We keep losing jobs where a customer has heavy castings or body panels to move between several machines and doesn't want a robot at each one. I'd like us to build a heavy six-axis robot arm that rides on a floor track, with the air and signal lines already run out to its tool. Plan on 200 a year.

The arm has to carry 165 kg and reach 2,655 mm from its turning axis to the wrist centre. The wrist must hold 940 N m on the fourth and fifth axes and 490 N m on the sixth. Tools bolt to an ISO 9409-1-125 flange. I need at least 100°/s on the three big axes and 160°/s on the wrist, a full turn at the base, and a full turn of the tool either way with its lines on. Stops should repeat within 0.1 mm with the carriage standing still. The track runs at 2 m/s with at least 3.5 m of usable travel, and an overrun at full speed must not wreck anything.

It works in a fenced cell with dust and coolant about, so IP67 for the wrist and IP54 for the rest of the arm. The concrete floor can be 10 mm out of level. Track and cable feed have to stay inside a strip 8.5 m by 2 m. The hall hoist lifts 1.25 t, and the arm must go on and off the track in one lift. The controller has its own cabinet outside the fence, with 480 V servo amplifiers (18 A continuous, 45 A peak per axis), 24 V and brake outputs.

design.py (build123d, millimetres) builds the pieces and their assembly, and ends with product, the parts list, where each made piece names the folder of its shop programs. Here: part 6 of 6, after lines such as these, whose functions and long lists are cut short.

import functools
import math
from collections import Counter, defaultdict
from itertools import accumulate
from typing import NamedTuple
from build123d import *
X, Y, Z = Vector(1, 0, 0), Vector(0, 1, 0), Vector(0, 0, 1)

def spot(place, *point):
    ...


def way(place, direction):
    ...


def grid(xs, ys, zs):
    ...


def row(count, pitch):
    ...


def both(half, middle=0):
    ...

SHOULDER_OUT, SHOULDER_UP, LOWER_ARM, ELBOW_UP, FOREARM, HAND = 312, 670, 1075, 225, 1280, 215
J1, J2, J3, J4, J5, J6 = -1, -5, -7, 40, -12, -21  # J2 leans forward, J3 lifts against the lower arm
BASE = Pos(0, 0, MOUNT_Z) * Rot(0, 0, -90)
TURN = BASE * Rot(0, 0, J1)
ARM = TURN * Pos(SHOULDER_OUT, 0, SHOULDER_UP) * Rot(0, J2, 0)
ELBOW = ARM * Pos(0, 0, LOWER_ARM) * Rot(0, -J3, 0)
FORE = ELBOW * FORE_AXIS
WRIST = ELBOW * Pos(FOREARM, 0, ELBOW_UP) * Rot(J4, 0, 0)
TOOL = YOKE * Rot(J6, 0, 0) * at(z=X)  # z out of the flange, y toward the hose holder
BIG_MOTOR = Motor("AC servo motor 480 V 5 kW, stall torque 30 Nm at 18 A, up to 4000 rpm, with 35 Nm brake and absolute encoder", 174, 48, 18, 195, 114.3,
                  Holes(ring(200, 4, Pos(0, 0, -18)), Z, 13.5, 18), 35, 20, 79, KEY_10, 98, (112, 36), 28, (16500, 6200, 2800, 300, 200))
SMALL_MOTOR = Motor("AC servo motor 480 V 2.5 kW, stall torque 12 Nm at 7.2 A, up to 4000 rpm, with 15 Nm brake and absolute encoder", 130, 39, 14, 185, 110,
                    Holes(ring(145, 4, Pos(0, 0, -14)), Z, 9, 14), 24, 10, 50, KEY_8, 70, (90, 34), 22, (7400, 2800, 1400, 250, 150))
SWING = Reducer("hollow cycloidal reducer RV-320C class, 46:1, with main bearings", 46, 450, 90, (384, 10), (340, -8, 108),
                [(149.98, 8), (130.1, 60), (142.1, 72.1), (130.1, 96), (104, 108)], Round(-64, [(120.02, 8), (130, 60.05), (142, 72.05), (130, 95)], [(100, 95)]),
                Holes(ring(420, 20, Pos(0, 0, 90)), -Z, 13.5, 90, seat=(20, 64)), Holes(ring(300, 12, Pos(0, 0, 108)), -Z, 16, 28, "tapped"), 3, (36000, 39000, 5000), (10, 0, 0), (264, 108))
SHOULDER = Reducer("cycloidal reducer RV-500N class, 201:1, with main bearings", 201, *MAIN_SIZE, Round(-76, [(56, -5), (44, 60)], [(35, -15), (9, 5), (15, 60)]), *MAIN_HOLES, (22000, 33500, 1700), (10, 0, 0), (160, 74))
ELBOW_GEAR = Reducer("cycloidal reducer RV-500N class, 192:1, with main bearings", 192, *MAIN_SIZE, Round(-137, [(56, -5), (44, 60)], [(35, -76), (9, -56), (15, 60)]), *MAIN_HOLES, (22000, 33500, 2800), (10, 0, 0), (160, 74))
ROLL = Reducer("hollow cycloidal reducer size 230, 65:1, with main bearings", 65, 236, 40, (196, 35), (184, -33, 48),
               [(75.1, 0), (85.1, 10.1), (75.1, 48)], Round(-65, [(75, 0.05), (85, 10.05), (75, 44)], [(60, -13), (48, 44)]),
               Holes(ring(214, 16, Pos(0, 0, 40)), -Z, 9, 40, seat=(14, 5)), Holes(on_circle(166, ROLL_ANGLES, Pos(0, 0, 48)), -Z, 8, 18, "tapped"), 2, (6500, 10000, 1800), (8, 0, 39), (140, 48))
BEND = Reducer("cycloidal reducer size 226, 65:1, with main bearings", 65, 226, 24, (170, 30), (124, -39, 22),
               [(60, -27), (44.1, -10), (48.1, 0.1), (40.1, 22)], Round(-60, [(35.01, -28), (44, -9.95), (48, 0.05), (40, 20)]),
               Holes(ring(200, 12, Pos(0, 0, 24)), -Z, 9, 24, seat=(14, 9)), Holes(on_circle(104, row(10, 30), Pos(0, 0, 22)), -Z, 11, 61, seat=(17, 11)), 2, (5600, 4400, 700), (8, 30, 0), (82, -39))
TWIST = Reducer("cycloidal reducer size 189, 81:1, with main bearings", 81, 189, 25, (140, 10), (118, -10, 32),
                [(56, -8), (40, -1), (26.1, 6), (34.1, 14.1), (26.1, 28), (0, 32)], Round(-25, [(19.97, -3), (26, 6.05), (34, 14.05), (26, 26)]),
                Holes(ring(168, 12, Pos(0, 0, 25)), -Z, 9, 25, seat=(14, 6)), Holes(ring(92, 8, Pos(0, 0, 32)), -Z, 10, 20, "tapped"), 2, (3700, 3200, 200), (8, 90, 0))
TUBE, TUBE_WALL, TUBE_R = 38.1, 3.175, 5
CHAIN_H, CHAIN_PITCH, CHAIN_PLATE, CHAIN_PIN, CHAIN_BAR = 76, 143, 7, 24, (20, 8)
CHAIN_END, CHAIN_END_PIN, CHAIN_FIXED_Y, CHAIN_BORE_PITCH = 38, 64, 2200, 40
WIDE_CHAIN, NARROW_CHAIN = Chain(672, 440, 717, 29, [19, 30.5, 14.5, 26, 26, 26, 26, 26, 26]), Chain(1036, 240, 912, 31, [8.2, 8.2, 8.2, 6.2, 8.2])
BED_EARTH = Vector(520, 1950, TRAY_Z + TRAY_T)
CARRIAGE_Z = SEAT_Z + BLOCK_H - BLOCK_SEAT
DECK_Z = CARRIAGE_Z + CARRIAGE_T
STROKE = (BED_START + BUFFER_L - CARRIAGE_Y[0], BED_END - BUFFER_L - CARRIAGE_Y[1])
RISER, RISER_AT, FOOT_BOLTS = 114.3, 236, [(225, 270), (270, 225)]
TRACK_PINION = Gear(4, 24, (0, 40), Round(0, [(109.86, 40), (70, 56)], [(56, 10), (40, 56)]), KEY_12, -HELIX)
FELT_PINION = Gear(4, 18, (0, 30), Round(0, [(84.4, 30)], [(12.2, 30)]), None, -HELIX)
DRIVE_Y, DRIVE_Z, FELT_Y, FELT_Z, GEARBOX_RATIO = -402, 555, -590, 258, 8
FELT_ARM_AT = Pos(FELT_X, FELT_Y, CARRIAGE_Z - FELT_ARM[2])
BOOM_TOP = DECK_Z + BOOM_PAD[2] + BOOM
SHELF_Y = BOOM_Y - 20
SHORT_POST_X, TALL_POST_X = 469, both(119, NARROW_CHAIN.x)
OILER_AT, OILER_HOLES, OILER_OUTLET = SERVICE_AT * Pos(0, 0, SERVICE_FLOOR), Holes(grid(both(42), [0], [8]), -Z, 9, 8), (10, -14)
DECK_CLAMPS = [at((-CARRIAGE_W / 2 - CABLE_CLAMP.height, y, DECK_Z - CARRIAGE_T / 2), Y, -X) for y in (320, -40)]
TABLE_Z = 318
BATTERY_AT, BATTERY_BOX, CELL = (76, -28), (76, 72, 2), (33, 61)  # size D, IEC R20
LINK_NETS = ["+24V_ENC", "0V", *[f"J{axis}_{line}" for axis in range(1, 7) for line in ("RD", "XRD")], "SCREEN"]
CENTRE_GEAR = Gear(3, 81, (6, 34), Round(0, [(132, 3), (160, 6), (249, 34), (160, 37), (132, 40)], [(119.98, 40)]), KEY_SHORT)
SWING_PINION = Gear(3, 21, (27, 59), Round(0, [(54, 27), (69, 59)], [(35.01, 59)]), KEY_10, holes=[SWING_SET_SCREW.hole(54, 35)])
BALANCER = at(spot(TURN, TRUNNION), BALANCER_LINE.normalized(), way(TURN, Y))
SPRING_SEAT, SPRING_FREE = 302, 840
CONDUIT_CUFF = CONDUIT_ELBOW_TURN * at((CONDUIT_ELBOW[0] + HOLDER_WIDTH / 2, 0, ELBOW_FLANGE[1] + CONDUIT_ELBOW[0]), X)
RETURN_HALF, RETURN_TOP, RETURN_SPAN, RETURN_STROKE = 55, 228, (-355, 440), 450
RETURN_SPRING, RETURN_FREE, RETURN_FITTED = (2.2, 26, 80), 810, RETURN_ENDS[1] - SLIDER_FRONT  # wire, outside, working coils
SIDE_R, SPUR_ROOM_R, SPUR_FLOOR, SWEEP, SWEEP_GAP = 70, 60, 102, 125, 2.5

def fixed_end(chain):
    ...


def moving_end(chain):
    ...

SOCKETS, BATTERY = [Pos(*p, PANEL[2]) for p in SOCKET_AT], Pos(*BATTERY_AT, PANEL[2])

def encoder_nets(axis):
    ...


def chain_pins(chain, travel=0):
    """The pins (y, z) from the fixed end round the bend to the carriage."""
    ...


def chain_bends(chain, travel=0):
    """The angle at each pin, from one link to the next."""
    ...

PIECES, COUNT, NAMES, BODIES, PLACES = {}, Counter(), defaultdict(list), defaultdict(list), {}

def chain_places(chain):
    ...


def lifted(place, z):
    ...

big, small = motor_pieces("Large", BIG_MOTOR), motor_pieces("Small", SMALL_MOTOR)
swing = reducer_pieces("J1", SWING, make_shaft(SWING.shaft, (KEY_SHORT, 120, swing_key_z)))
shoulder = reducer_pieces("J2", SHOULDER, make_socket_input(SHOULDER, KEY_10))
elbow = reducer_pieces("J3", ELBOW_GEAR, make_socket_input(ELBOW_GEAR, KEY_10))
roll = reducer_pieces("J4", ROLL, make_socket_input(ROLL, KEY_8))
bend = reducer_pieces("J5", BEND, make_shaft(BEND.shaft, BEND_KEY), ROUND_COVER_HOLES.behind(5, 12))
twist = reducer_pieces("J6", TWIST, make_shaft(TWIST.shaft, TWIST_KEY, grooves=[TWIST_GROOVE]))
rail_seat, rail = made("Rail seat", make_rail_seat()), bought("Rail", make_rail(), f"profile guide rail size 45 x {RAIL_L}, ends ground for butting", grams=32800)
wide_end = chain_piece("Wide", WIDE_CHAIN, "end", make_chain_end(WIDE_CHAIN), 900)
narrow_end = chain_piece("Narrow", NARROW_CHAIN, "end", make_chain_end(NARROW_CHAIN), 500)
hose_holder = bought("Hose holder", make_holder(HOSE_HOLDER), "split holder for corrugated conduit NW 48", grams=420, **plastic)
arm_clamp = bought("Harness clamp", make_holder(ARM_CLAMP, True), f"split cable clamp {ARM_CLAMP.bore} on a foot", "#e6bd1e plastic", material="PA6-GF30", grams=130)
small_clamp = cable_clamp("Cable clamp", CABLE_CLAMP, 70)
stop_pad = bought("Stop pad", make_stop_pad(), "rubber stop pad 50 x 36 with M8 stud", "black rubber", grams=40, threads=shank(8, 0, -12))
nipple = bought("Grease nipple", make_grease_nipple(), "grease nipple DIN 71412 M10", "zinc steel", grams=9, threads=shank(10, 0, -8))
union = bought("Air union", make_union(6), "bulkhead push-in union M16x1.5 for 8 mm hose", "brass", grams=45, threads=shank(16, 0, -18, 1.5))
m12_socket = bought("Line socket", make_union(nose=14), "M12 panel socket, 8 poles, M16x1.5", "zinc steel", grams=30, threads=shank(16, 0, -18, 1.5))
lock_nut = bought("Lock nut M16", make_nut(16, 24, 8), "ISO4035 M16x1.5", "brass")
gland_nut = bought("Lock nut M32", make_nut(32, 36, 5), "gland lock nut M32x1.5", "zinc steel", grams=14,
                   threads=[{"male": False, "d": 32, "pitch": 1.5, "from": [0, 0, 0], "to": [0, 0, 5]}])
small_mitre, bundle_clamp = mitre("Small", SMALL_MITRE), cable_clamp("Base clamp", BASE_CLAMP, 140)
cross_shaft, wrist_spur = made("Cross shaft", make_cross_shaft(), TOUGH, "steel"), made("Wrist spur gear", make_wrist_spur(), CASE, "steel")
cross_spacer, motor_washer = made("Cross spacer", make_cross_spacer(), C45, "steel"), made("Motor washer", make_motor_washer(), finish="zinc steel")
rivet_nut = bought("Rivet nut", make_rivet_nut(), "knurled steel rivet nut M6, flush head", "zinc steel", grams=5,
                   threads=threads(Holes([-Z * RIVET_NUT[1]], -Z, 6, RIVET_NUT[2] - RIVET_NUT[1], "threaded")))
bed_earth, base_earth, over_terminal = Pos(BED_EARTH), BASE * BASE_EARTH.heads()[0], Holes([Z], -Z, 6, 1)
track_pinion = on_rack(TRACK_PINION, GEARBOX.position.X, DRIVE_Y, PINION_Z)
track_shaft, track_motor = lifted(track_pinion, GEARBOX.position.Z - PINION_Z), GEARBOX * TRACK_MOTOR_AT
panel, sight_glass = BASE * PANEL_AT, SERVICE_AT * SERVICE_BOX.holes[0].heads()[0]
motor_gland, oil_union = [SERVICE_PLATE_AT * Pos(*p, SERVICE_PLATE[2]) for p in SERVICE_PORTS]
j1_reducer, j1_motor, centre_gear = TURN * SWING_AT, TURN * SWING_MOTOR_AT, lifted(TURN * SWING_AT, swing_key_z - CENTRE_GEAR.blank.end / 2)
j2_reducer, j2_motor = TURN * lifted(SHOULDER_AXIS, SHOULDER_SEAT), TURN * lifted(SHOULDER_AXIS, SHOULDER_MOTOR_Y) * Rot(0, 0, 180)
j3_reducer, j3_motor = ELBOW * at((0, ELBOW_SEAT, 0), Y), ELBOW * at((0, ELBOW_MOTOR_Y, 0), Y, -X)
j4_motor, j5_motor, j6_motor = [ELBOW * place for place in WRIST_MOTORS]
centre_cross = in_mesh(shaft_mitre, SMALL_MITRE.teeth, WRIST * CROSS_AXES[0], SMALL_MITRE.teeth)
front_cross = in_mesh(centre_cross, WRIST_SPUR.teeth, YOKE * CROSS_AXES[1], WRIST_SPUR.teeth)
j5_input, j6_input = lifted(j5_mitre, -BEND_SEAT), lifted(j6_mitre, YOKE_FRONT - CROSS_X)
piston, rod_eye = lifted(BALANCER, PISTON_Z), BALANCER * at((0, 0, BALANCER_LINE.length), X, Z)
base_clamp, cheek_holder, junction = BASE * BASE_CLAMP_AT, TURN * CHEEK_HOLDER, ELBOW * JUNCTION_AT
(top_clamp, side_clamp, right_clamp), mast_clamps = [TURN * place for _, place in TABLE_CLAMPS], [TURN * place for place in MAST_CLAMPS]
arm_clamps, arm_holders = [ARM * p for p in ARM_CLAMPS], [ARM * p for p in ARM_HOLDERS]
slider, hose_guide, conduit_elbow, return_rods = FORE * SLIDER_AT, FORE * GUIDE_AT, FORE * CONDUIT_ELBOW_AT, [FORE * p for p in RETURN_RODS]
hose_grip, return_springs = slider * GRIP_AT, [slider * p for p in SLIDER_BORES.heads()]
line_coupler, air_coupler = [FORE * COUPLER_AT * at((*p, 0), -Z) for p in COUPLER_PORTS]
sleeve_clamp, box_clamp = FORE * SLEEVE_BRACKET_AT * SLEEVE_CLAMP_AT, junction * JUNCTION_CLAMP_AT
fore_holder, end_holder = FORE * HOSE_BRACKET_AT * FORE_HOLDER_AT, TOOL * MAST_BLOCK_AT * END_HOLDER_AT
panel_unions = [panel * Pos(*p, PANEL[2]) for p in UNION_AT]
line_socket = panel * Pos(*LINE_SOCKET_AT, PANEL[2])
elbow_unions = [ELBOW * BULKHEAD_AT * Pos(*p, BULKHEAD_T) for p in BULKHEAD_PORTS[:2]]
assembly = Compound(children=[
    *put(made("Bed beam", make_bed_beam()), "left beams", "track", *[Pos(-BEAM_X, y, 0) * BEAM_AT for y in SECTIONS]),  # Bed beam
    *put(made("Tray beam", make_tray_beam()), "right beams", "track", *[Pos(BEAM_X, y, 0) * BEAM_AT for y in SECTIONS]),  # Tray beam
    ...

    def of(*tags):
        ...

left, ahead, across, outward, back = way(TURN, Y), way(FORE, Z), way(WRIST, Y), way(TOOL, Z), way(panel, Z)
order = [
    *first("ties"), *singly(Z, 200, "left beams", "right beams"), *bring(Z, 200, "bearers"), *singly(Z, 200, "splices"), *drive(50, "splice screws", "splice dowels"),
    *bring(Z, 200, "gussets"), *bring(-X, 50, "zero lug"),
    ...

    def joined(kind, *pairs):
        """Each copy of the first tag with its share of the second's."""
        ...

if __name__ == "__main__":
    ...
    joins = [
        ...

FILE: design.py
        *joined("press", ("pipe seal", "base"), ("J4 seal", "forearm"), ("rod bush", "can"), ("trunnion bushes", "can"), ("eye bush", "rod eye"), ("slider bushes", "slider"),
                ("buffer rings", "return rods"), ("centre gear", "J1 reducer input-1"), ("lower centre inner", "J1 reducer input-1"), ("upper centre inner", "J1 reducer input-1"),
                ("lower centre outer", "J1 reducer carrier-1"), ("upper centre outer", "turntable"),
                ("J4 gear", "Outer rear stub-1"), ("outer rear inner", "Outer rear stub-1"), ("outer rear outer", "forearm"),
                ("J5 gear", "Middle rear stub-1"), ("middle rear inner", "Middle rear stub-1"),
                ("middle front inner", "Middle front stub-1"), ("needle cup", "Middle front stub-1"), ("sealed cup", "middle sleeve"),
                ("J6 gear", "inner shaft"), ("inner rear inner", "inner shaft"), ("J5 mitre", "J5 reducer input-1"), ("front spur", "front cross shaft"),
                ("yoke support inner", "centre cartridge"), ("yoke support outer", "yoke"), ("yoke seal", "yoke"),
                *[(f"{name} {part}", f"{name} {host}") for name in ("centre", "front") for part, host in
                  (("mitre", "cross shaft"), ("near inner", "cross shaft"), ("far inner", "cross shaft"), ("near outer", "cartridge"), ("far outer", "cartridge"))]),
        *[[nut, host, "crimp"] for nut, host in zip(of("tray nuts", "shelf nuts"), ["Far tray-1"] * 4 + ["Near tray-1"] + ["Low shelf-1"] * 2 + ["High shelf-1"] * 2)],
        *[[dowel, f"J{k} reducer {part}-1", "press"] for k in range(1, 7) for dowel, part in zip(of(f"J{k} dowels"), ("case", "carrier"))],
        *[[dowel, host, "press"] for dowel, host in zip(of("splice dowels", "base dowels", "forearm dowel"), [*sorted(2 * of("splices")[::2]), "Riser-2", "Riser-4", "Forearm-1"])],
        *joined("glue", ("middle rear outer", "Outer rear stub-1"), ("inner rear outer", "Middle rear stub-1")),
        *joined("clamp", ("collar", "flange"), ("collar cap", "flange"), ("hose band", "end holder")),
    ]

    # ------------------------------------------------------------ axes and gearing
    def hinge(name, on, place, axis=Z, moves=None, **more):
        return {"name": name, "type": "hinge", "on": on, "moves": moves or name, "at": place.position, "axis": way(place, axis), **more}

    def geared(follows, leads, ratio, follower, driver, **more):
        return {"follows": follows, "drive": leads, "ratio": ratio, "between": of(follower, driver), **more}

    def reduced(follows, axis, ratio):
        return geared(follows, axis, ratio, f"{axis} reducer input-1", f"{axis} reducer carrier-1", unit=True)

    def alone(axis):
        """J4 and J6 have their two turns with the other at its zero, and J5 its range as they stand."""
        return {**{f"J{k}": 0 for k in range(1, 7) if f"J{k}" != axis}, **{"J4": {"J6": -J6}, "J6": {"J4": -J4}}.get(axis, {}), "hose slide": RETURN_STROKE}

    CHAINS = {"wide": WIDE_CHAIN, "narrow": NARROW_CHAIN}
    joints = [
        {"name": "track", "type": "slide", "on": "track", "moves": "carriage", "at": [0, 0, CARRIAGE_Z], "axis": Y, "range": STROKE},
        hinge("J1", "carriage", lifted(TURN, TABLE_Z), Z, "turntable", range=both(185, -J1)),
        hinge("J2", "turntable", ARM, Y, "lower arm", range=[-60 - J2, 76 - J2]),
        hinge("J3", "lower arm", ELBOW, -Y, "elbow", range=[-79 - J3, 233 - J3]),
        hinge("J4", "elbow", WRIST, X, "wrist", range=both(360, -J4), after=alone("J4")),
        hinge("J5", "wrist", WRIST, Y, "yoke", range=both(SWEEP, -J5), after=alone("J5")),
        hinge("J6", "yoke", lifted(TOOL, HAND), Z, "flange", range=both(360, -J6), after=alone("J6")),
        hinge("track pinion", "carriage", track_pinion), hinge("track rotor", "carriage", track_motor), hinge("felt pinion", "carriage", FELT_ARM_AT),
        hinge("centre gear", "turntable", centre_gear), hinge("J1 rotor", "turntable", j1_motor), hinge("J2 rotor", "turntable", j2_motor),
        hinge("balancer", "turntable", BALANCER, X),
        {"name": "balancer rod", "type": "slide", "on": "balancer", "moves": "balancer rod", "at": piston.position, "axis": way(BALANCER, Z), "range": [-2, 222]},
        {"name": "hose slide", "type": "slide", "on": "elbow", "moves": "hose slide", "at": return_springs[0].position, "axis": ahead, "range": [0, RETURN_STROKE]},
        hinge("J3 rotor", "elbow", j3_motor), hinge("J4 rotor", "elbow", j4_motor), hinge("J5 rotor", "elbow", j5_motor), hinge("J6 rotor", "elbow", j6_motor),
        hinge("outer shaft", "elbow", FORE), hinge("middle shaft", "elbow", FORE), hinge("inner shaft", "elbow", FORE),
        hinge("middle mitre", "wrist", WRIST, X), hinge("inner mitre", "wrist", WRIST, X), hinge("centre cross", "wrist", centre_cross),
        hinge("J5 input", "yoke", j5_input), hinge("centre spur", "yoke", centre_cross), hinge("front cross", "yoke", front_cross), hinge("J6 input", "yoke", j6_input),
        *[hinge(f"{size} link {k + 1}", f"{size} link {k}" if k else "track", place, X, limp=True, range=[-0.2 - bent, 32 - bent])
          for size, chain in CHAINS.items() for k, (place, bent) in enumerate(zip(chain_places(chain), chain_bends(chain)))],
    ]
    # The wrist's three loops are keyed press fits, not pins: gear and shaft turn as one, with their own axis and with those that they cross
    loops = [
        {"between": ["balancer rod", "lower arm"], "at": rod_eye.position, "axis": left},
        {"between": ["middle shaft", "middle mitre"], "at": PLACES[of("middle keys")[1]].position, "axis": ahead},
        {"between": ["centre cross", "centre spur"], "at": PLACES[of("centre cross keys")[1]].position, "axis": across},
        {"between": ["inner shaft", "inner mitre"], "at": PLACES[of("inner keys")[1]].position, "axis": ahead},
        *[{"between": [f"{size} link {chain.links}", "carriage"], "at": [chain.x, *chain_pins(chain)[-1]], "axis": X} for size, chain in CHAINS.items()],
    ]
    couples = [
        geared("track pinion", "track", -math.degrees(1 / TRACK_PINION.radius), "track pinion", "Rack-2"),
        geared("felt pinion", "track", -math.degrees(1 / FELT_PINION.radius), "Felt pinion-1", "Rack-2"),
        geared("track rotor", "track pinion", GEARBOX_RATIO, "Track gearbox input-1", "Track gearbox shaft-1", unit=True),
        reduced("centre gear", "J1", SWING.ratio), geared("J1 rotor", "centre gear", -CENTRE_GEAR.teeth / SWING_PINION.teeth, "J1 pinion", "centre gear"),
        reduced("J2 rotor", "J2", SHOULDER.ratio), reduced("J3 rotor", "J3", ELBOW_GEAR.ratio),
        reduced("outer shaft", "J4", ROLL.ratio), geared("J4 rotor", "outer shaft", -2, "J4 pinion", "J4 gear"),
        reduced("J5 input", "J5", BEND.ratio + 1), geared("middle mitre", "J5 input", BEND.ratio / (BEND.ratio + 1), "middle mitre", "J5 mitre"), geared("J5 rotor", "middle shaft", -2, "J5 pinion", "J5 gear"),
        reduced("J6 input", "J6", TWIST.ratio), geared("front cross", "J6 input", -1, "front mitre", "J6 mitre"), geared("centre spur", "front cross", -1, "centre spur", "front spur"),
        geared("inner mitre", "centre cross", 1, "inner mitre", "centre mitre"), geared("J6 rotor", "inner shaft", -1, "J6 pinion", "J6 gear"),
    ]
    # At the joint: the motor's 30 or 12 N m through the gearing at 80%, or the reducer's own rating where that is less.
    RATINGS = {"track": (3700, 9000, 2000), "J1": (3100, 7800, 130), "J2": (4800, 12000, 115), "J3": (4600, 11500, 125),
               "J4": (1200, 3000, 180), "J5": (1200, 3000, 180), "J6": (750, 1900, 260)}
    COUPLED = {"J5": {"with": "J4"}, "J6": {"with": "J4"}}  # J6's motor turns with J5 as well

    def pose(*values):
        """J1 to J6, and how far the wrist's conduit has drawn its slider out."""
        return dict(zip([*[f"J{k}" for k in range(1, 7)], "hose slide"], values))

    def travel(start, end, before, after, seconds):
        steps, moves = 2 * abs(end - start) // CHAIN_PITCH, []
        for k in range(1, steps + 1):
            y, time = start + (end - start) * k / steps, math.acos(1 - 2 * k / steps) - math.acos(1 - 2 * (k - 1) / steps)
            links = {f"{size} link {n + 1}": round(bent - drawn, 4) for size, chain in CHAINS.items()
                     for n, (drawn, bent) in enumerate(zip(chain_bends(chain), chain_bends(chain, y))) if 0 < n < chain.links - 1}
            arm = pose(*[a + (b - a) * k / steps for a, b in zip(before, after)])
            moves.append({"move": {"track": y, **arm, **links}, "seconds": seconds * time / math.pi, "steady": True})
        return moves

    HOME, PICK, CARRY, PLACE, RUN = (0,) * 7, (-65, 50, 15, -40, 72, 60, 100), (-75, -20, -15, -40, 100, 60, 180), (-95, 35, 30, 10, 55, -40, 80), 10 * CHAIN_PITCH
    show = [{"move": pose(*PICK), "seconds": 1.2}, {"move": pose(*CARRY), "seconds": 1}, *travel(0, RUN, CARRY, PLACE, 2), *travel(RUN, 0, PLACE, HOME, 2)]

    # ------------------------------------------------------------ wiring
    # The controller stands in a cabinet of its own and is left out; the leads to it end open behind the chains' fixed ends.
    # Drives, 480 V three-phase from its servo amplifiers. The motors give 1.67 N m/A, and 404 V back at 4000 rpm.
    #   Track and J1 to J3 take 18 A (45 A peak) on 4 mm2 and M23 plugs,
    #   J4 to J6 take 7.2 A (18 A peak) on 2.5 mm2 and M17 plugs. The arm's six run through the screened power cable and the power socket,
    #   and on as loose PTFE wires, which bear J1's twist.
    #   Breaker, fuses and overload guard are in the cabinet. Each motor has its own earth core, and base and bed each an earth screw.
    # Brakes, 90 V DC from its brake outputs: 0.4 A each, on two cores of each motor lead. They close by spring when the cabinet's
    #   stop button drops the contactors of drives and brakes.
    # Encoders, 5 V from the encoder board's converter, which takes 24 V and 0.3 A from the controller: 0.2 A and one twisted serial pair each,
    #   through the signal cable and the panel socket. Each screen's drain wire has a pin of its own, and is earthed at the panel.
    #   Backup, 6 V from four D cells through the board's fuse and diode, keeps the turn counters. The track's encoder has 5 V from its amplifier.
    # Tool, 24 V and 1 A from the controller's I/O: through the signal cable to the tool socket. There is no fan.
    def points(frame, *listed):
        return [spot(frame, p) for p in listed]

    def end(copy, by, place, point=(0, 0, 0), out=Z, **more):
        ways = {name: way(place, value) if isinstance(value, Vector) else value for name, value in more.items()}
        return {"on": copy, "by": by, "at": spot(place, point), "out": way(place, out), **ways}

    def copy_at(place):
        return next(copy for copy in PLACES if PLACES[copy] is place)

    def held(place):
        return {"by": copy_at(place), "at": place.position, "along": way(place, Z)}

    def fork(frame, point, along, **more):
        return {"at": spot(frame, point), "along": way(frame, Vector(along).normalized()), **more}

    def motor_ends(axis, plug, **more):
        stator, *_, cap = of(f"{axis} motor")
        motor = BIG_MOTOR if plug == "M23" else SMALL_MOTOR
        return {f"{axis} power": end(stator, f"{plug} 6", PLACES[stator], motor.power_at, -Y, keyed="label and lead length", **more),
                f"{axis} encoder": end(cap, "M12 8", PLACES[cap], motor.encoder_at, -Y, keyed="label and lead length", **more)}

    def cable(kind, d, start, finish, nets, first_pin=1):
        """nets: (net, colour, amps) in the order of the pins."""
        return {"kind": kind, "d": d, "from": start, "to": finish,
                "cores": [[net, str(first_pin + k), str(k + 1), colour, amps] for k, (net, colour, amps) in enumerate(nets)]}

    def air_hose(start, finish):
        return {"kind": "PU hose 8x5 black", "d": 8, "from": start, "to": finish}

    def motor_cores(axis, amps, size, brake_size):
        return [*[(f"{axis}_{phase}", f"{size} black", amps) for phase in "UVW"], ("PE", f"{size} green-yellow", 0),
                (f"{axis}_BK+", f"{brake_size} white", 0.4), (f"{axis}_BK-", f"{brake_size} brown", 0.4)]

    def signal_cores(nets, amps, supply_size=""):
        colours = ["red", "black", "white", "brown", "green", "yellow", "grey", "pink", "blue", "violet", "orange"]
        return [(net, f"{colours[k]} {supply_size}".strip(), amps) if k < 2 else (net, colours[k % len(colours)], 0.02) for k, net in enumerate(nets)]

    def through_chain(size, chain, k, name):
        """Ends, holds and runs of a lead from the cabinet's side through the k-th bore of a chain's strain reliefs."""
        x = row(len(chain.bores), CHAIN_BORE_PITCH)[k]
        fixed, moving = [spot(place, x, 0, CHAIN_H / 2) for place in (fixed_end(chain), moving_end(chain))]
        length = chain.links * CHAIN_PITCH + 2 * CHAIN_END_PIN - CHAIN_END
        return ({f"{name} out": {"by": "open", "at": fixed - Y * 200, "out": Y}},
                {f"{name} fixed": {"by": f"{size} chain end-1", "at": fixed, "along": Y}, f"{name} moving": {"by": f"{size} chain end-2", "at": moving, "along": Y}},
                [[f"{name} out", 201, f"{name} fixed"],
                 {"via": [f"{name} fixed", length, *[Vector(fixed.X, *pin) for pin in chain_pins(chain)], f"{name} moving"], "chain": True}])

    def supply(name, leads, ends, holds, runs, cables):
        for more_ends, more_holds, more_runs in leads:
            ends, holds, runs = ends | more_ends, holds | more_holds, more_runs + runs
        return {"name": name, "ends": ends, "holds": holds, "runs": runs, "cables": cables}

    def covered(cover, *via):
        return {"via": via, "cover": cover}

    def necks(name, clamp, *toward):
        """A clamp grips the taped bundle, and the loose sleeve ends beside it, on the side of each given point."""
        sides = [math.copysign(SLEEVE_NECK, way(clamp, Z).dot(p - clamp.position)) for p in toward]
        return {name: held(clamp), **{f"{name} neck {k}": fork(clamp, (0, 0, z), Z) for k, z in enumerate(sides, 1)}}

    def sleeved(start, length, via, finish):
        return [*[covered("grey tape", neck.split(" neck")[0], SLEEVE_NECK + 0.1, neck) for neck in (start, finish)], covered(LOOSE_SLEEVE, start, length, *via, finish)]

    SLEEVE_NECK, SHOULDER_LOOP = 58, points(TURN, (260, 358, 420), (360, 365, 540), (385, 372, 700))
    ELBOW_LOOP = [spot(ARM, 85, 415, 1005), *points(ELBOW, (190, 470, -45), (310, 455, 10), (400, 375, 100))]
    UNDER_FOREARM = points(ELBOW, (425, 170, 120), (350, 110, 55), (270, 25, 25))
    HERE, AXES, BRAID, SLEEVE, LOOSE_SLEEVE, CONDUIT = Location(), [f"J{k}" for k in range(1, 7)], "braid", "grey sleeve", "grey sleeve 50", "conduit 48"
    MOTOR_LEADS = dict(zip(AXES, [(18, 4, 6)] * 3 + [(7.2, 2.5, 2.5)] * 3))  # amps; mm2 in the arm and in the chain
    MEDIA, BESIDE = ("air 1", "air 2", "air 3", "line", "earth"), TUBE / 2 + 10
    TOOL_NETS, LINE_NETS = [["+24V", "0V_IO", *[f"{name}{k}" for k in range(1, 7)]] for name in ("EE", "LINE")]
    power_socket, signal_socket = [panel * place for place in SOCKETS]
    gland = PLACES["Cable gland-1"]

    arm_harness = {
        "name": "Arm", "after": of("end holder screws")[-1],
        "ends": {"power": end("Power socket-1", "lead", power_socket, (0, 0, -14), -Z, pins={str(k + 1): spot(power_socket, p) for k, p in enumerate(grid(row(3, 8), row(12, 8), [-14]))}),
                 "signal": end("Panel socket-1", "lead", signal_socket, (0, -16, -14), -Z, row=Y, pitch=2),
                 **{f"{axis} board": {"board": "Encoder board-1", "ref": axis, "keyed": "label"} for axis in AXES},
                 **{f"air {k + 1}": end(copy_at(place), "fitting", place, (0, 0, -18), -Z) for k, place in enumerate(panel_unions)},
                 "line": end("Line socket-1", "lead", line_socket, (0, 0, -18), -Z, row=X, pitch=1.5),
                 **motor_ends("J1", "M23"), **motor_ends("J2", "M23", exit=X), **motor_ends("J3", "M23", exit=-Z),
                 **motor_ends("J4", "M17"), **motor_ends("J5", "M17"), **motor_ends("J6", "M17"),
                 **{f"elbow air {k + 1}": end(copy_at(place), "fitting", place, (0, 0, -18), -Z) for k, place in enumerate(elbow_unions)},
                 "tool socket": end("Tool socket-1", "solder", gland, (0, 0, -56), row=Y, pitch=1.5),
                 "line coupler": end(copy_at(line_coupler), "lead", line_coupler, (0, 0, -18), -Z, row=X, pitch=1.5),
                 "air coupler": end(copy_at(air_coupler), "fitting", air_coupler, (0, 0, -18), -Z)},
        "holds": {"panel": fork(BASE, (-250, 10, 102), X), "board": fork(BASE, (-360, -45, 135), X), "base clamp": held(base_clamp),
                  "mast 1": held(mast_clamps[0]), "mast 2": held(mast_clamps[1]), "mast foot": fork(TURN, (-180, -26, 570), -Z),
                  "J1": fork(TURN, (-245, -130, 475), (-0.3, -1, -0.2)), "right clamp": held(right_clamp), "J2": fork(TURN, (150, -275, 420), (1, 0, 0.7)),
                  "top clamp": held(top_clamp), "table": fork(TURN, (-30, 240, 430), (-0.3, 1, -0.2)), **necks("side clamp", side_clamp, SHOULDER_LOOP[0]),
                  **necks("arm clamp 1", arm_clamps[0], SHOULDER_LOOP[-1]), **necks("arm clamp 2", arm_clamps[1], ELBOW_LOOP[0]),
                  **necks("sleeve clamp", sleeve_clamp, ELBOW_LOOP[-1], UNDER_FOREARM[0]), **necks("box clamp", box_clamp, UNDER_FOREARM[-1]),
                  "J3": fork(ELBOW, (105, -170, 52), (-0.3, -1, 0.1)), "J5": fork(ELBOW, (-10, -275, 125), (-1, -0.2, 0.6)), "J4": fork(ELBOW, (-100, -230, 305), (0, 1, 0.4)),
                  "gland": fork(gland, (0, 0, 11), Z, by="Cable gland-1"),
                  "cheek holder": held(cheek_holder), "arm holder 1": held(arm_holders[0]),
                  "fore holder": held(fore_holder), "box": fork(ELBOW, (634, 42, 320), (0, -1, 0.6))},
        "runs": [
            covered("ties", "power", 240, "panel"), *[[name, length, "panel"] for name, length in (("signal", 220), ("line", 220), ("air 1", 210), ("air 2", 225), ("air 3", 230))],
            *[[f"{axis} board", length, "board"] for axis, length in zip(AXES, (115, 105, 100, 95, 95, 100))], ["board", 140, "panel", 132, "base clamp"],
            ["base clamp", 740, *points(BASE, (-14, -8, 190), (-14, -12, 420)), "mast 1"],
            covered("ties", "mast 1", 430, *points(TURN, (-50, -26, 860), (-105, -26, 885), (-160, -26, 860)), "mast 2", 106, "mast foot"), covered("ties", "mast foot", 168, "J1"),
            covered(BRAID, "J1", 260, *points(TURN, (-265, -190, 505), (-245, -175, 570)), "J1 power"), ["J1", 350, *points(TURN, (-270, -200, 520), (-220, -170, 615)), "J1 encoder"],
            covered("conduit 13", "J1", 415, *points(TURN, (-200, -240, 430), (-80, -272, 400)), "right clamp", 99, "J2"), covered(BRAID, "J2", 200, "J2 power"), ["J2", 240, "J2 encoder"],
            covered("ties", "mast foot", 315, *points(TURN, (-150, 10, 485), (-60, 52, 458)), "top clamp", 127, "table", 230, spot(TURN, -5, 335, 402), "side clamp"),
            *sleeved("side clamp neck 1", 484, SHOULDER_LOOP, "arm clamp 1 neck 1"),
            covered(SLEEVE, "arm clamp 1", 800, *points(ARM, (5, 365, 290), (-55, 345, 430), (-60, 345, 620), (-15, 362, 760)), "arm clamp 2"),
            *sleeved("arm clamp 2 neck 1", 660, ELBOW_LOOP, "sleeve clamp neck 1"), *sleeved("sleeve clamp neck 2", 408, UNDER_FOREARM, "box clamp neck 1"),
            covered("ties", "box clamp", 94, "J3", 185, "J5", 250, spot(ELBOW, -85, -295, 230), "J4"),
            covered(BRAID, "J3", 380, *points(ELBOW, (70, -255, 10), (35, -275, -80), (10, -235, -135)), "J3 power"), ["J3", 295, *points(ELBOW, (60, -250, 15), (20, -265, -70)), "J3 encoder"],
            ["J3", 310, *points(ELBOW, (95, -250, 30), (140, -260, -45)), "gland", 67, "tool socket"],
            covered(BRAID, "J5", 150, spot(ELBOW, -75, -265, 170), "J5 power"), ["J5", 210, spot(ELBOW, -120, -245, 170), "J5 encoder"],
            ["J5", 305, *points(ELBOW, (-65, -320, 220), (-30, -346, 290)), "elbow air 1"], ["J5", 365, *points(ELBOW, (-80, -325, 230), (-40, -346, 330)), "elbow air 2"],
            covered(BRAID, "J4", 107, "J4 power"), ["J4", 145, "J4 encoder"],
            covered(BRAID, "J4", 455, *points(ELBOW, (-165, -140, 340), (-200, -30, 355), (-160, 70, 375), (-100, 85, 360)), "J6 power"),
            ["J4", 410, *points(ELBOW, (-175, -140, 325), (-205, -30, 335), (-160, 65, 340)), "J6 encoder"],
            ["table", 650, *points(TURN, (-70, 400, 450), (-160, 440, 560), (-290, 470, 600), (-315, 480, 550)), "cheek holder"],
            covered(CONDUIT, "cheek holder", 1030, *points(TURN, (-80, 470, 400), (100, 450, 400), (300, 435, 540)), "arm holder 1"),
            covered(CONDUIT, "arm holder 1", 1630, spot(ARM, 150, 422, 520), arm_holders[1].position,
                    *points(ELBOW, (90, 490, -150), (200, 535, -10), (370, 510, 90), (520, 420, 160), (610, 300, 195)), "fore holder"),
            covered("conduit 17", "fore holder", 175, "box"), ["box", 125, "line coupler"], ["box", 106, "air coupler"]],
        "wires": [[net, f"power.{6 * k + pin + 1}", f"{axis} power.{pin + 1}", wire, load] for k, (axis, (amps, size, _)) in enumerate(MOTOR_LEADS.items())
                  for pin, (net, wire, load) in enumerate(motor_cores(axis, amps, f"{size} mm2 PTFE 600 V", "0.5 mm2 PTFE 600 V"))],
        "cables": [*[cable("6x0.2 screened robot cable", 5.5, f"{axis} board", f"{axis} encoder", signal_cores(encoder_nets(axis), 0.2, "0.5 mm2")) for axis in AXES],
                   cable("8x0.25 robot cable", 6, "signal", "tool socket", signal_cores(TOOL_NETS, 1)), cable("8x0.25 robot cable", 6, "line", "line coupler", signal_cores(LINE_NETS, 1)),
                   air_hose("air 1", "elbow air 1"), air_hose("air 2", "elbow air 2"), air_hose("air 3", "air coupler")]}
    harnesses = [
        arm_harness,
        {"name": "Wrist hose", "after": arm_harness["after"],
         "ends": {"line coupler": end(copy_at(line_coupler), "M12 8", line_coupler, (0, 0, 14)), "air coupler": end(copy_at(air_coupler), "fitting", air_coupler, (0, 0, 22)),
                  "tool": {"by": "open", "body": "flange", "at": spot(end_holder, 0, 0, 66), "out": way(end_holder, -Z)}},
         "holds": {"box": fork(conduit_elbow, (0, 0, 0), Z), "elbow": fork(conduit_elbow * CONDUIT_CUFF, (0, 0, 0), Z, by="Conduit elbow-1"),
                   "grip": fork(hose_grip, (0, 0, 0), Z, by="Grip ring-1"), "end holder": fork(end_holder, (0, 0, -125), Z, by="End holder-1")},
         "runs": [["line coupler", 125, "box"], ["air coupler", 185, "box"], ["box", 140, "elbow"],
                  covered(CONDUIT, "elbow", 1370, *points(FORE, (-190, 270, 100), (-215, 390, -130), (-225, 440, -370), (-125, 400, -520), (-20, 335, -420)), "grip"),
                  covered(CONDUIT, "grip", 2000, hose_guide.position,
                          *points(ELBOW, (440, 40, 545), (600, 150, 480), (750, 250, 360), (880, 250, 240), (1040, 165, 230), (1200, 90, 360)), "end holder"),
                  ["end holder", 192, "tool"]],
         "cables": [cable("8x0.25 robot cable", 6, "line coupler", "tool", signal_cores(LINE_NETS, 1)), air_hose("air coupler", "tool")]},
        {"name": "Encoder link", "after": of("board screws")[-1],
         "ends": {"board": {"board": "Encoder board-1", "ref": "J7"}, "socket": end("Panel socket-1", "lead", signal_socket, (0, 16, -14), -Z, row=X, pitch=2)},
         "runs": [["board", 240, spot(panel, 20, 30, -90), "socket"]],
         "cables": [cable("15x0.25 screened twisted-pair cable", 8, "board", "socket", signal_cores(LINK_NETS, 0.3))]},
        {"name": "Battery lead", "after": of("board screws")[-1],
         "ends": {"board": {"board": "Encoder board-1", "ref": "J8"}, "box": end("Battery box-1", "lead", panel * BATTERY, (-20, BATTERY_BOX[0] / 2, -55), Y, row=X, pitch=2.5)},
         "runs": [["board", 75, "box"]], "wires": [["CELLS", "board.1", "box.1", "AWG24 red", 0.01], ["0V", "board.2", "box.2", "AWG24 black", 0.01]]},
        supply("Track motor", [through_chain("Wide", WIDE_CHAIN, 0, "track")], motor_ends("track", "M23", exit=-X, fitted_in_place=True),
               {"right post": fork(HERE, (SHORT_POST_X - BESIDE, SHELF_Y, 570), Z, tie="Short post-1"),
                "boom": fork(HERE, (-200, 655, BOOM_TOP + 10), X, by="tape", on="Outrigger-1"),
                "gland": fork(motor_gland, (0, 0, 8), Z, by="Motor gland-1"),
                "clamp 1": held(DECK_CLAMPS[0]), "clamp 2": held(DECK_CLAMPS[1]), "motor": fork(HERE, (-300, -240, 640), (0.3, -1, 0.9))},
               [["track moving", 430, (500, 490, 740), (460, 470, 670), (443, 585, 640), "right post", 705, (380, 660, 495), (100, 680, 495), "boom",
                 400, (-290, 690, 495), (-375, 725, 478), (-437, 670, 452), "gland", 340, (-425, 500, 430), (-345, 410, 345), "clamp 1", 362, "clamp 2", 400, (-335, -150, 400), (-330, -180, 550), "motor"],
                ["motor", 180, "track power"], ["motor", 165, "track encoder"]],
               [cable("6x4 screened chain cable 600 V", 13.7, "track out", "track power", motor_cores("E1", 18, "4 mm2", "1 mm2")),
                cable("6x0.2 screened chain cable", 5.5, "track out", "track encoder", signal_cores(encoder_nets("E1"), 0.2, "0.5 mm2"), 7)]),
        supply("Robot power", [through_chain("Wide", WIDE_CHAIN, 1, "power")],
               {"hood": end("Power socket-1", "heavy-duty", power_socket, (0, 0, 24), row=Y, amps=40, mm2=6, keyed="coding pins", exit=-X)}, {},
               [["power moving", 720, (535, 470, 735), (450, 420, 660), (350, 470, 560), (240, 523, 528), "hood"]],
               [cable("36x2.5 screened hybrid chain cable 600 V", 30, "power out", "hood",
                      [core for axis, (amps, _, size) in MOTOR_LEADS.items() for core in motor_cores(axis, amps, f"{size} mm2", "0.75 mm2")])]),
        supply("Robot signal", [through_chain("Wide", WIDE_CHAIN, 2, "signal")],
               {"hood": end("Panel socket-1", "heavy-duty", signal_socket, (0, 0, 24), row=Y, amps=10, keyed="coding pins")}, {},
               [["signal moving", 1115, (575, 460, 740), (440, 390, 700), (320, 470, 650), (270, 620, 590), (180, 730, 550), (70, 690, 520), "hood"]],
               [cable("24x0.5 screened twisted-pair chain cable", 14, "signal out", "hood", signal_cores(LINK_NETS, 0.3) + signal_cores(TOOL_NETS, 1))]),
        {"name": "Bed earth", "ends": {"out": {"by": "open", "at": BED_EARTH + (0, -150, 3), "out": Y}, "tray": end(copy_at(bed_earth), "ring M6", bed_earth, out=-Y, row=Z)},
         "runs": [["out", 141, "tray"]], "wires": [["PE", "out.1", "tray.1", "6 mm2 green-yellow flex"]]},
        supply("Air, line and earth", [through_chain("Narrow", NARROW_CHAIN, k, name) for k, name in enumerate(MEDIA)],
               {**{f"air {k + 1}": end(copy_at(place), "fitting", place, (0, 0, 22), after=of("panel screws")[-1]) for k, place in enumerate(panel_unions)},
                "line": end("Line socket-1", "M12 8", line_socket, (0, 0, 14)), "earth": end("Base-1", "ring M6", base_earth, out=Y, row=Z)},
               {"post": fork(HERE, (TALL_POST_X[0], SHELF_Y - BESIDE, 780), Z, tie="Tall post-1"),
                "boom": fork(HERE, (600, 660, BOOM_TOP + 10), X, by="tape", on="Outrigger-1"), "panel": fork(HERE, (200, 620, 545), (-1, -0.3, 0.2))},
               [*[[f"{name} moving", 285 + 15 * k, (945 + 30 * k, 520, 900), "post"] for k, name in enumerate(MEDIA)],
                covered("ties", "post", 530, (880, 610, 540), (720, 650, 495), "boom", 415, (460, 660, 515), "panel"), *[["panel", length, name] for name, length in zip(MEDIA, (262, 280, 205, 215))],
                ["panel", 360, (150, 580, 590), (165, 520, 640), (205, 460, 640), "earth"]],
               [*[air_hose(f"air {k} out", f"air {k}") for k in (1, 2, 3)], cable("8x0.25 chain cable", 6, "line out", "line", signal_cores(LINE_NETS, 1)),
                cable("1x6 chain cable", 8, "earth out", "earth", [("PE", "green-yellow", 0)])]),
        {"name": "Oil feed", "ends": {"pump": end("Lubricator-1", "fitting", OILER_AT, (0, 0, OILER_OUTLET[1]), -Z), "union": end("Oil union-1", "fitting", oil_union, (0, 0, -18), -Z)},
         "runs": [["pump", 235, (-394, 635, 520), (-398, 675, 495), (-398, 670, 455), "union"]],
         "cables": [{"kind": "PU hose 6x4 white", "d": 6, "from": "pump", "to": "union"}]},
        {"name": "Rack oil", "ends": {"union": end("Oil union-1", "fitting", oil_union, (0, 0, 22)), "axle": end("Felt pinion axle-1", "fitting", FELT_ARM_AT, (0, 0, 40))},
         "holds": {**{f"deck {k}": fork(HERE, (x, 500, DECK_Z + 3.2), X, by="tape", on="Carriage-1") for k, x in enumerate((-170, 235), 1)},
                   **{f"riser {k}": fork(HERE, (RISER_AT + RISER / 2 + 3.2, y, DECK_Z + 30), Y, by="tape", on=f"Riser-{k}") for k, y in ((1, RISER_AT), (4, -RISER_AT))}},
         "runs": [["union", 305, (-370, 505, 440), (-270, 500, 375), "deck 1", 405, "deck 2", 310, (305, 440, 355), "riser 1", 470, "riser 4",
                   530, (280, -480, 375), (220, -570, 410), (140, -590, 410), "axle"]],
         "cables": [{"kind": "PU hose 6x4 white", "d": 6, "from": "union", "to": "axle"}]},
    ]
    product = {
        "name": "Six-axis industrial robot, 165 kg, on a floor track",
        "yearly": 200,
        "pieces": PIECES,
        "bodies": BODIES,
        "joins": joins,
        "joints": joints,
        "couples": couples,
        "loops": loops,
        "stops": [*[{"joint": "track", "at": end, "between": ["Carriage-1", buffer]} for end, buffer in zip(STROKE, of("buffers"))],
                  *[{"joint": "hose slide", "at": end, "between": ["Hose slider-1", stop]} for end, stop in ((0, "Buffer ring-1"), (RETURN_STROKE, "Guide bar-1"))]],
        "springs": [*[{"copy": copy, "from": ["balancer rod", piston.position], "to": ["balancer", spot(BALANCER, 0, 0, SPRING_SEAT)]} for copy in of("springs")],
                    *[{"copy": copy, "from": ["hose slide", seat.position], "to": ["elbow", spot(seat, 0, 0, RETURN_FITTED)]} for copy, seat in zip(of("return springs"), return_springs)]],
        "drives": [{"joint": axis, "by": of(f"{axis} motor")[:2], "rated": rated, "peak": peak, "speed": speed, "brake": True, **COUPLED.get(axis, {})}
                   for axis, (rated, peak, speed) in RATINGS.items()],
        "tools": [{"on": "Tool flange-1", "at": spot(TOOL, 0, 0, HAND), "payload_kg": 165}],
        "harnesses": harnesses,
        "order": order,
        "show": show,
        "stands": False,
        "mounted": of("pads", "anchors"),
        # The arm's 1090 kg, with an estimate of 1140 kg for the track and 550 kg for carriage, tray, chains and hoses.
        "spec": {"grams": 2780000, "mates": [["Tool flange-1", "PCD 125"]],
                 "loads": [{"on": "Tool flange-1", "newtons": 1620, "way": -Z}, *[{"joint": axis, "newton_metres": moment} for axis, moment in (("J4", 940), ("J5", 940), ("J6", 490))]]},
    }
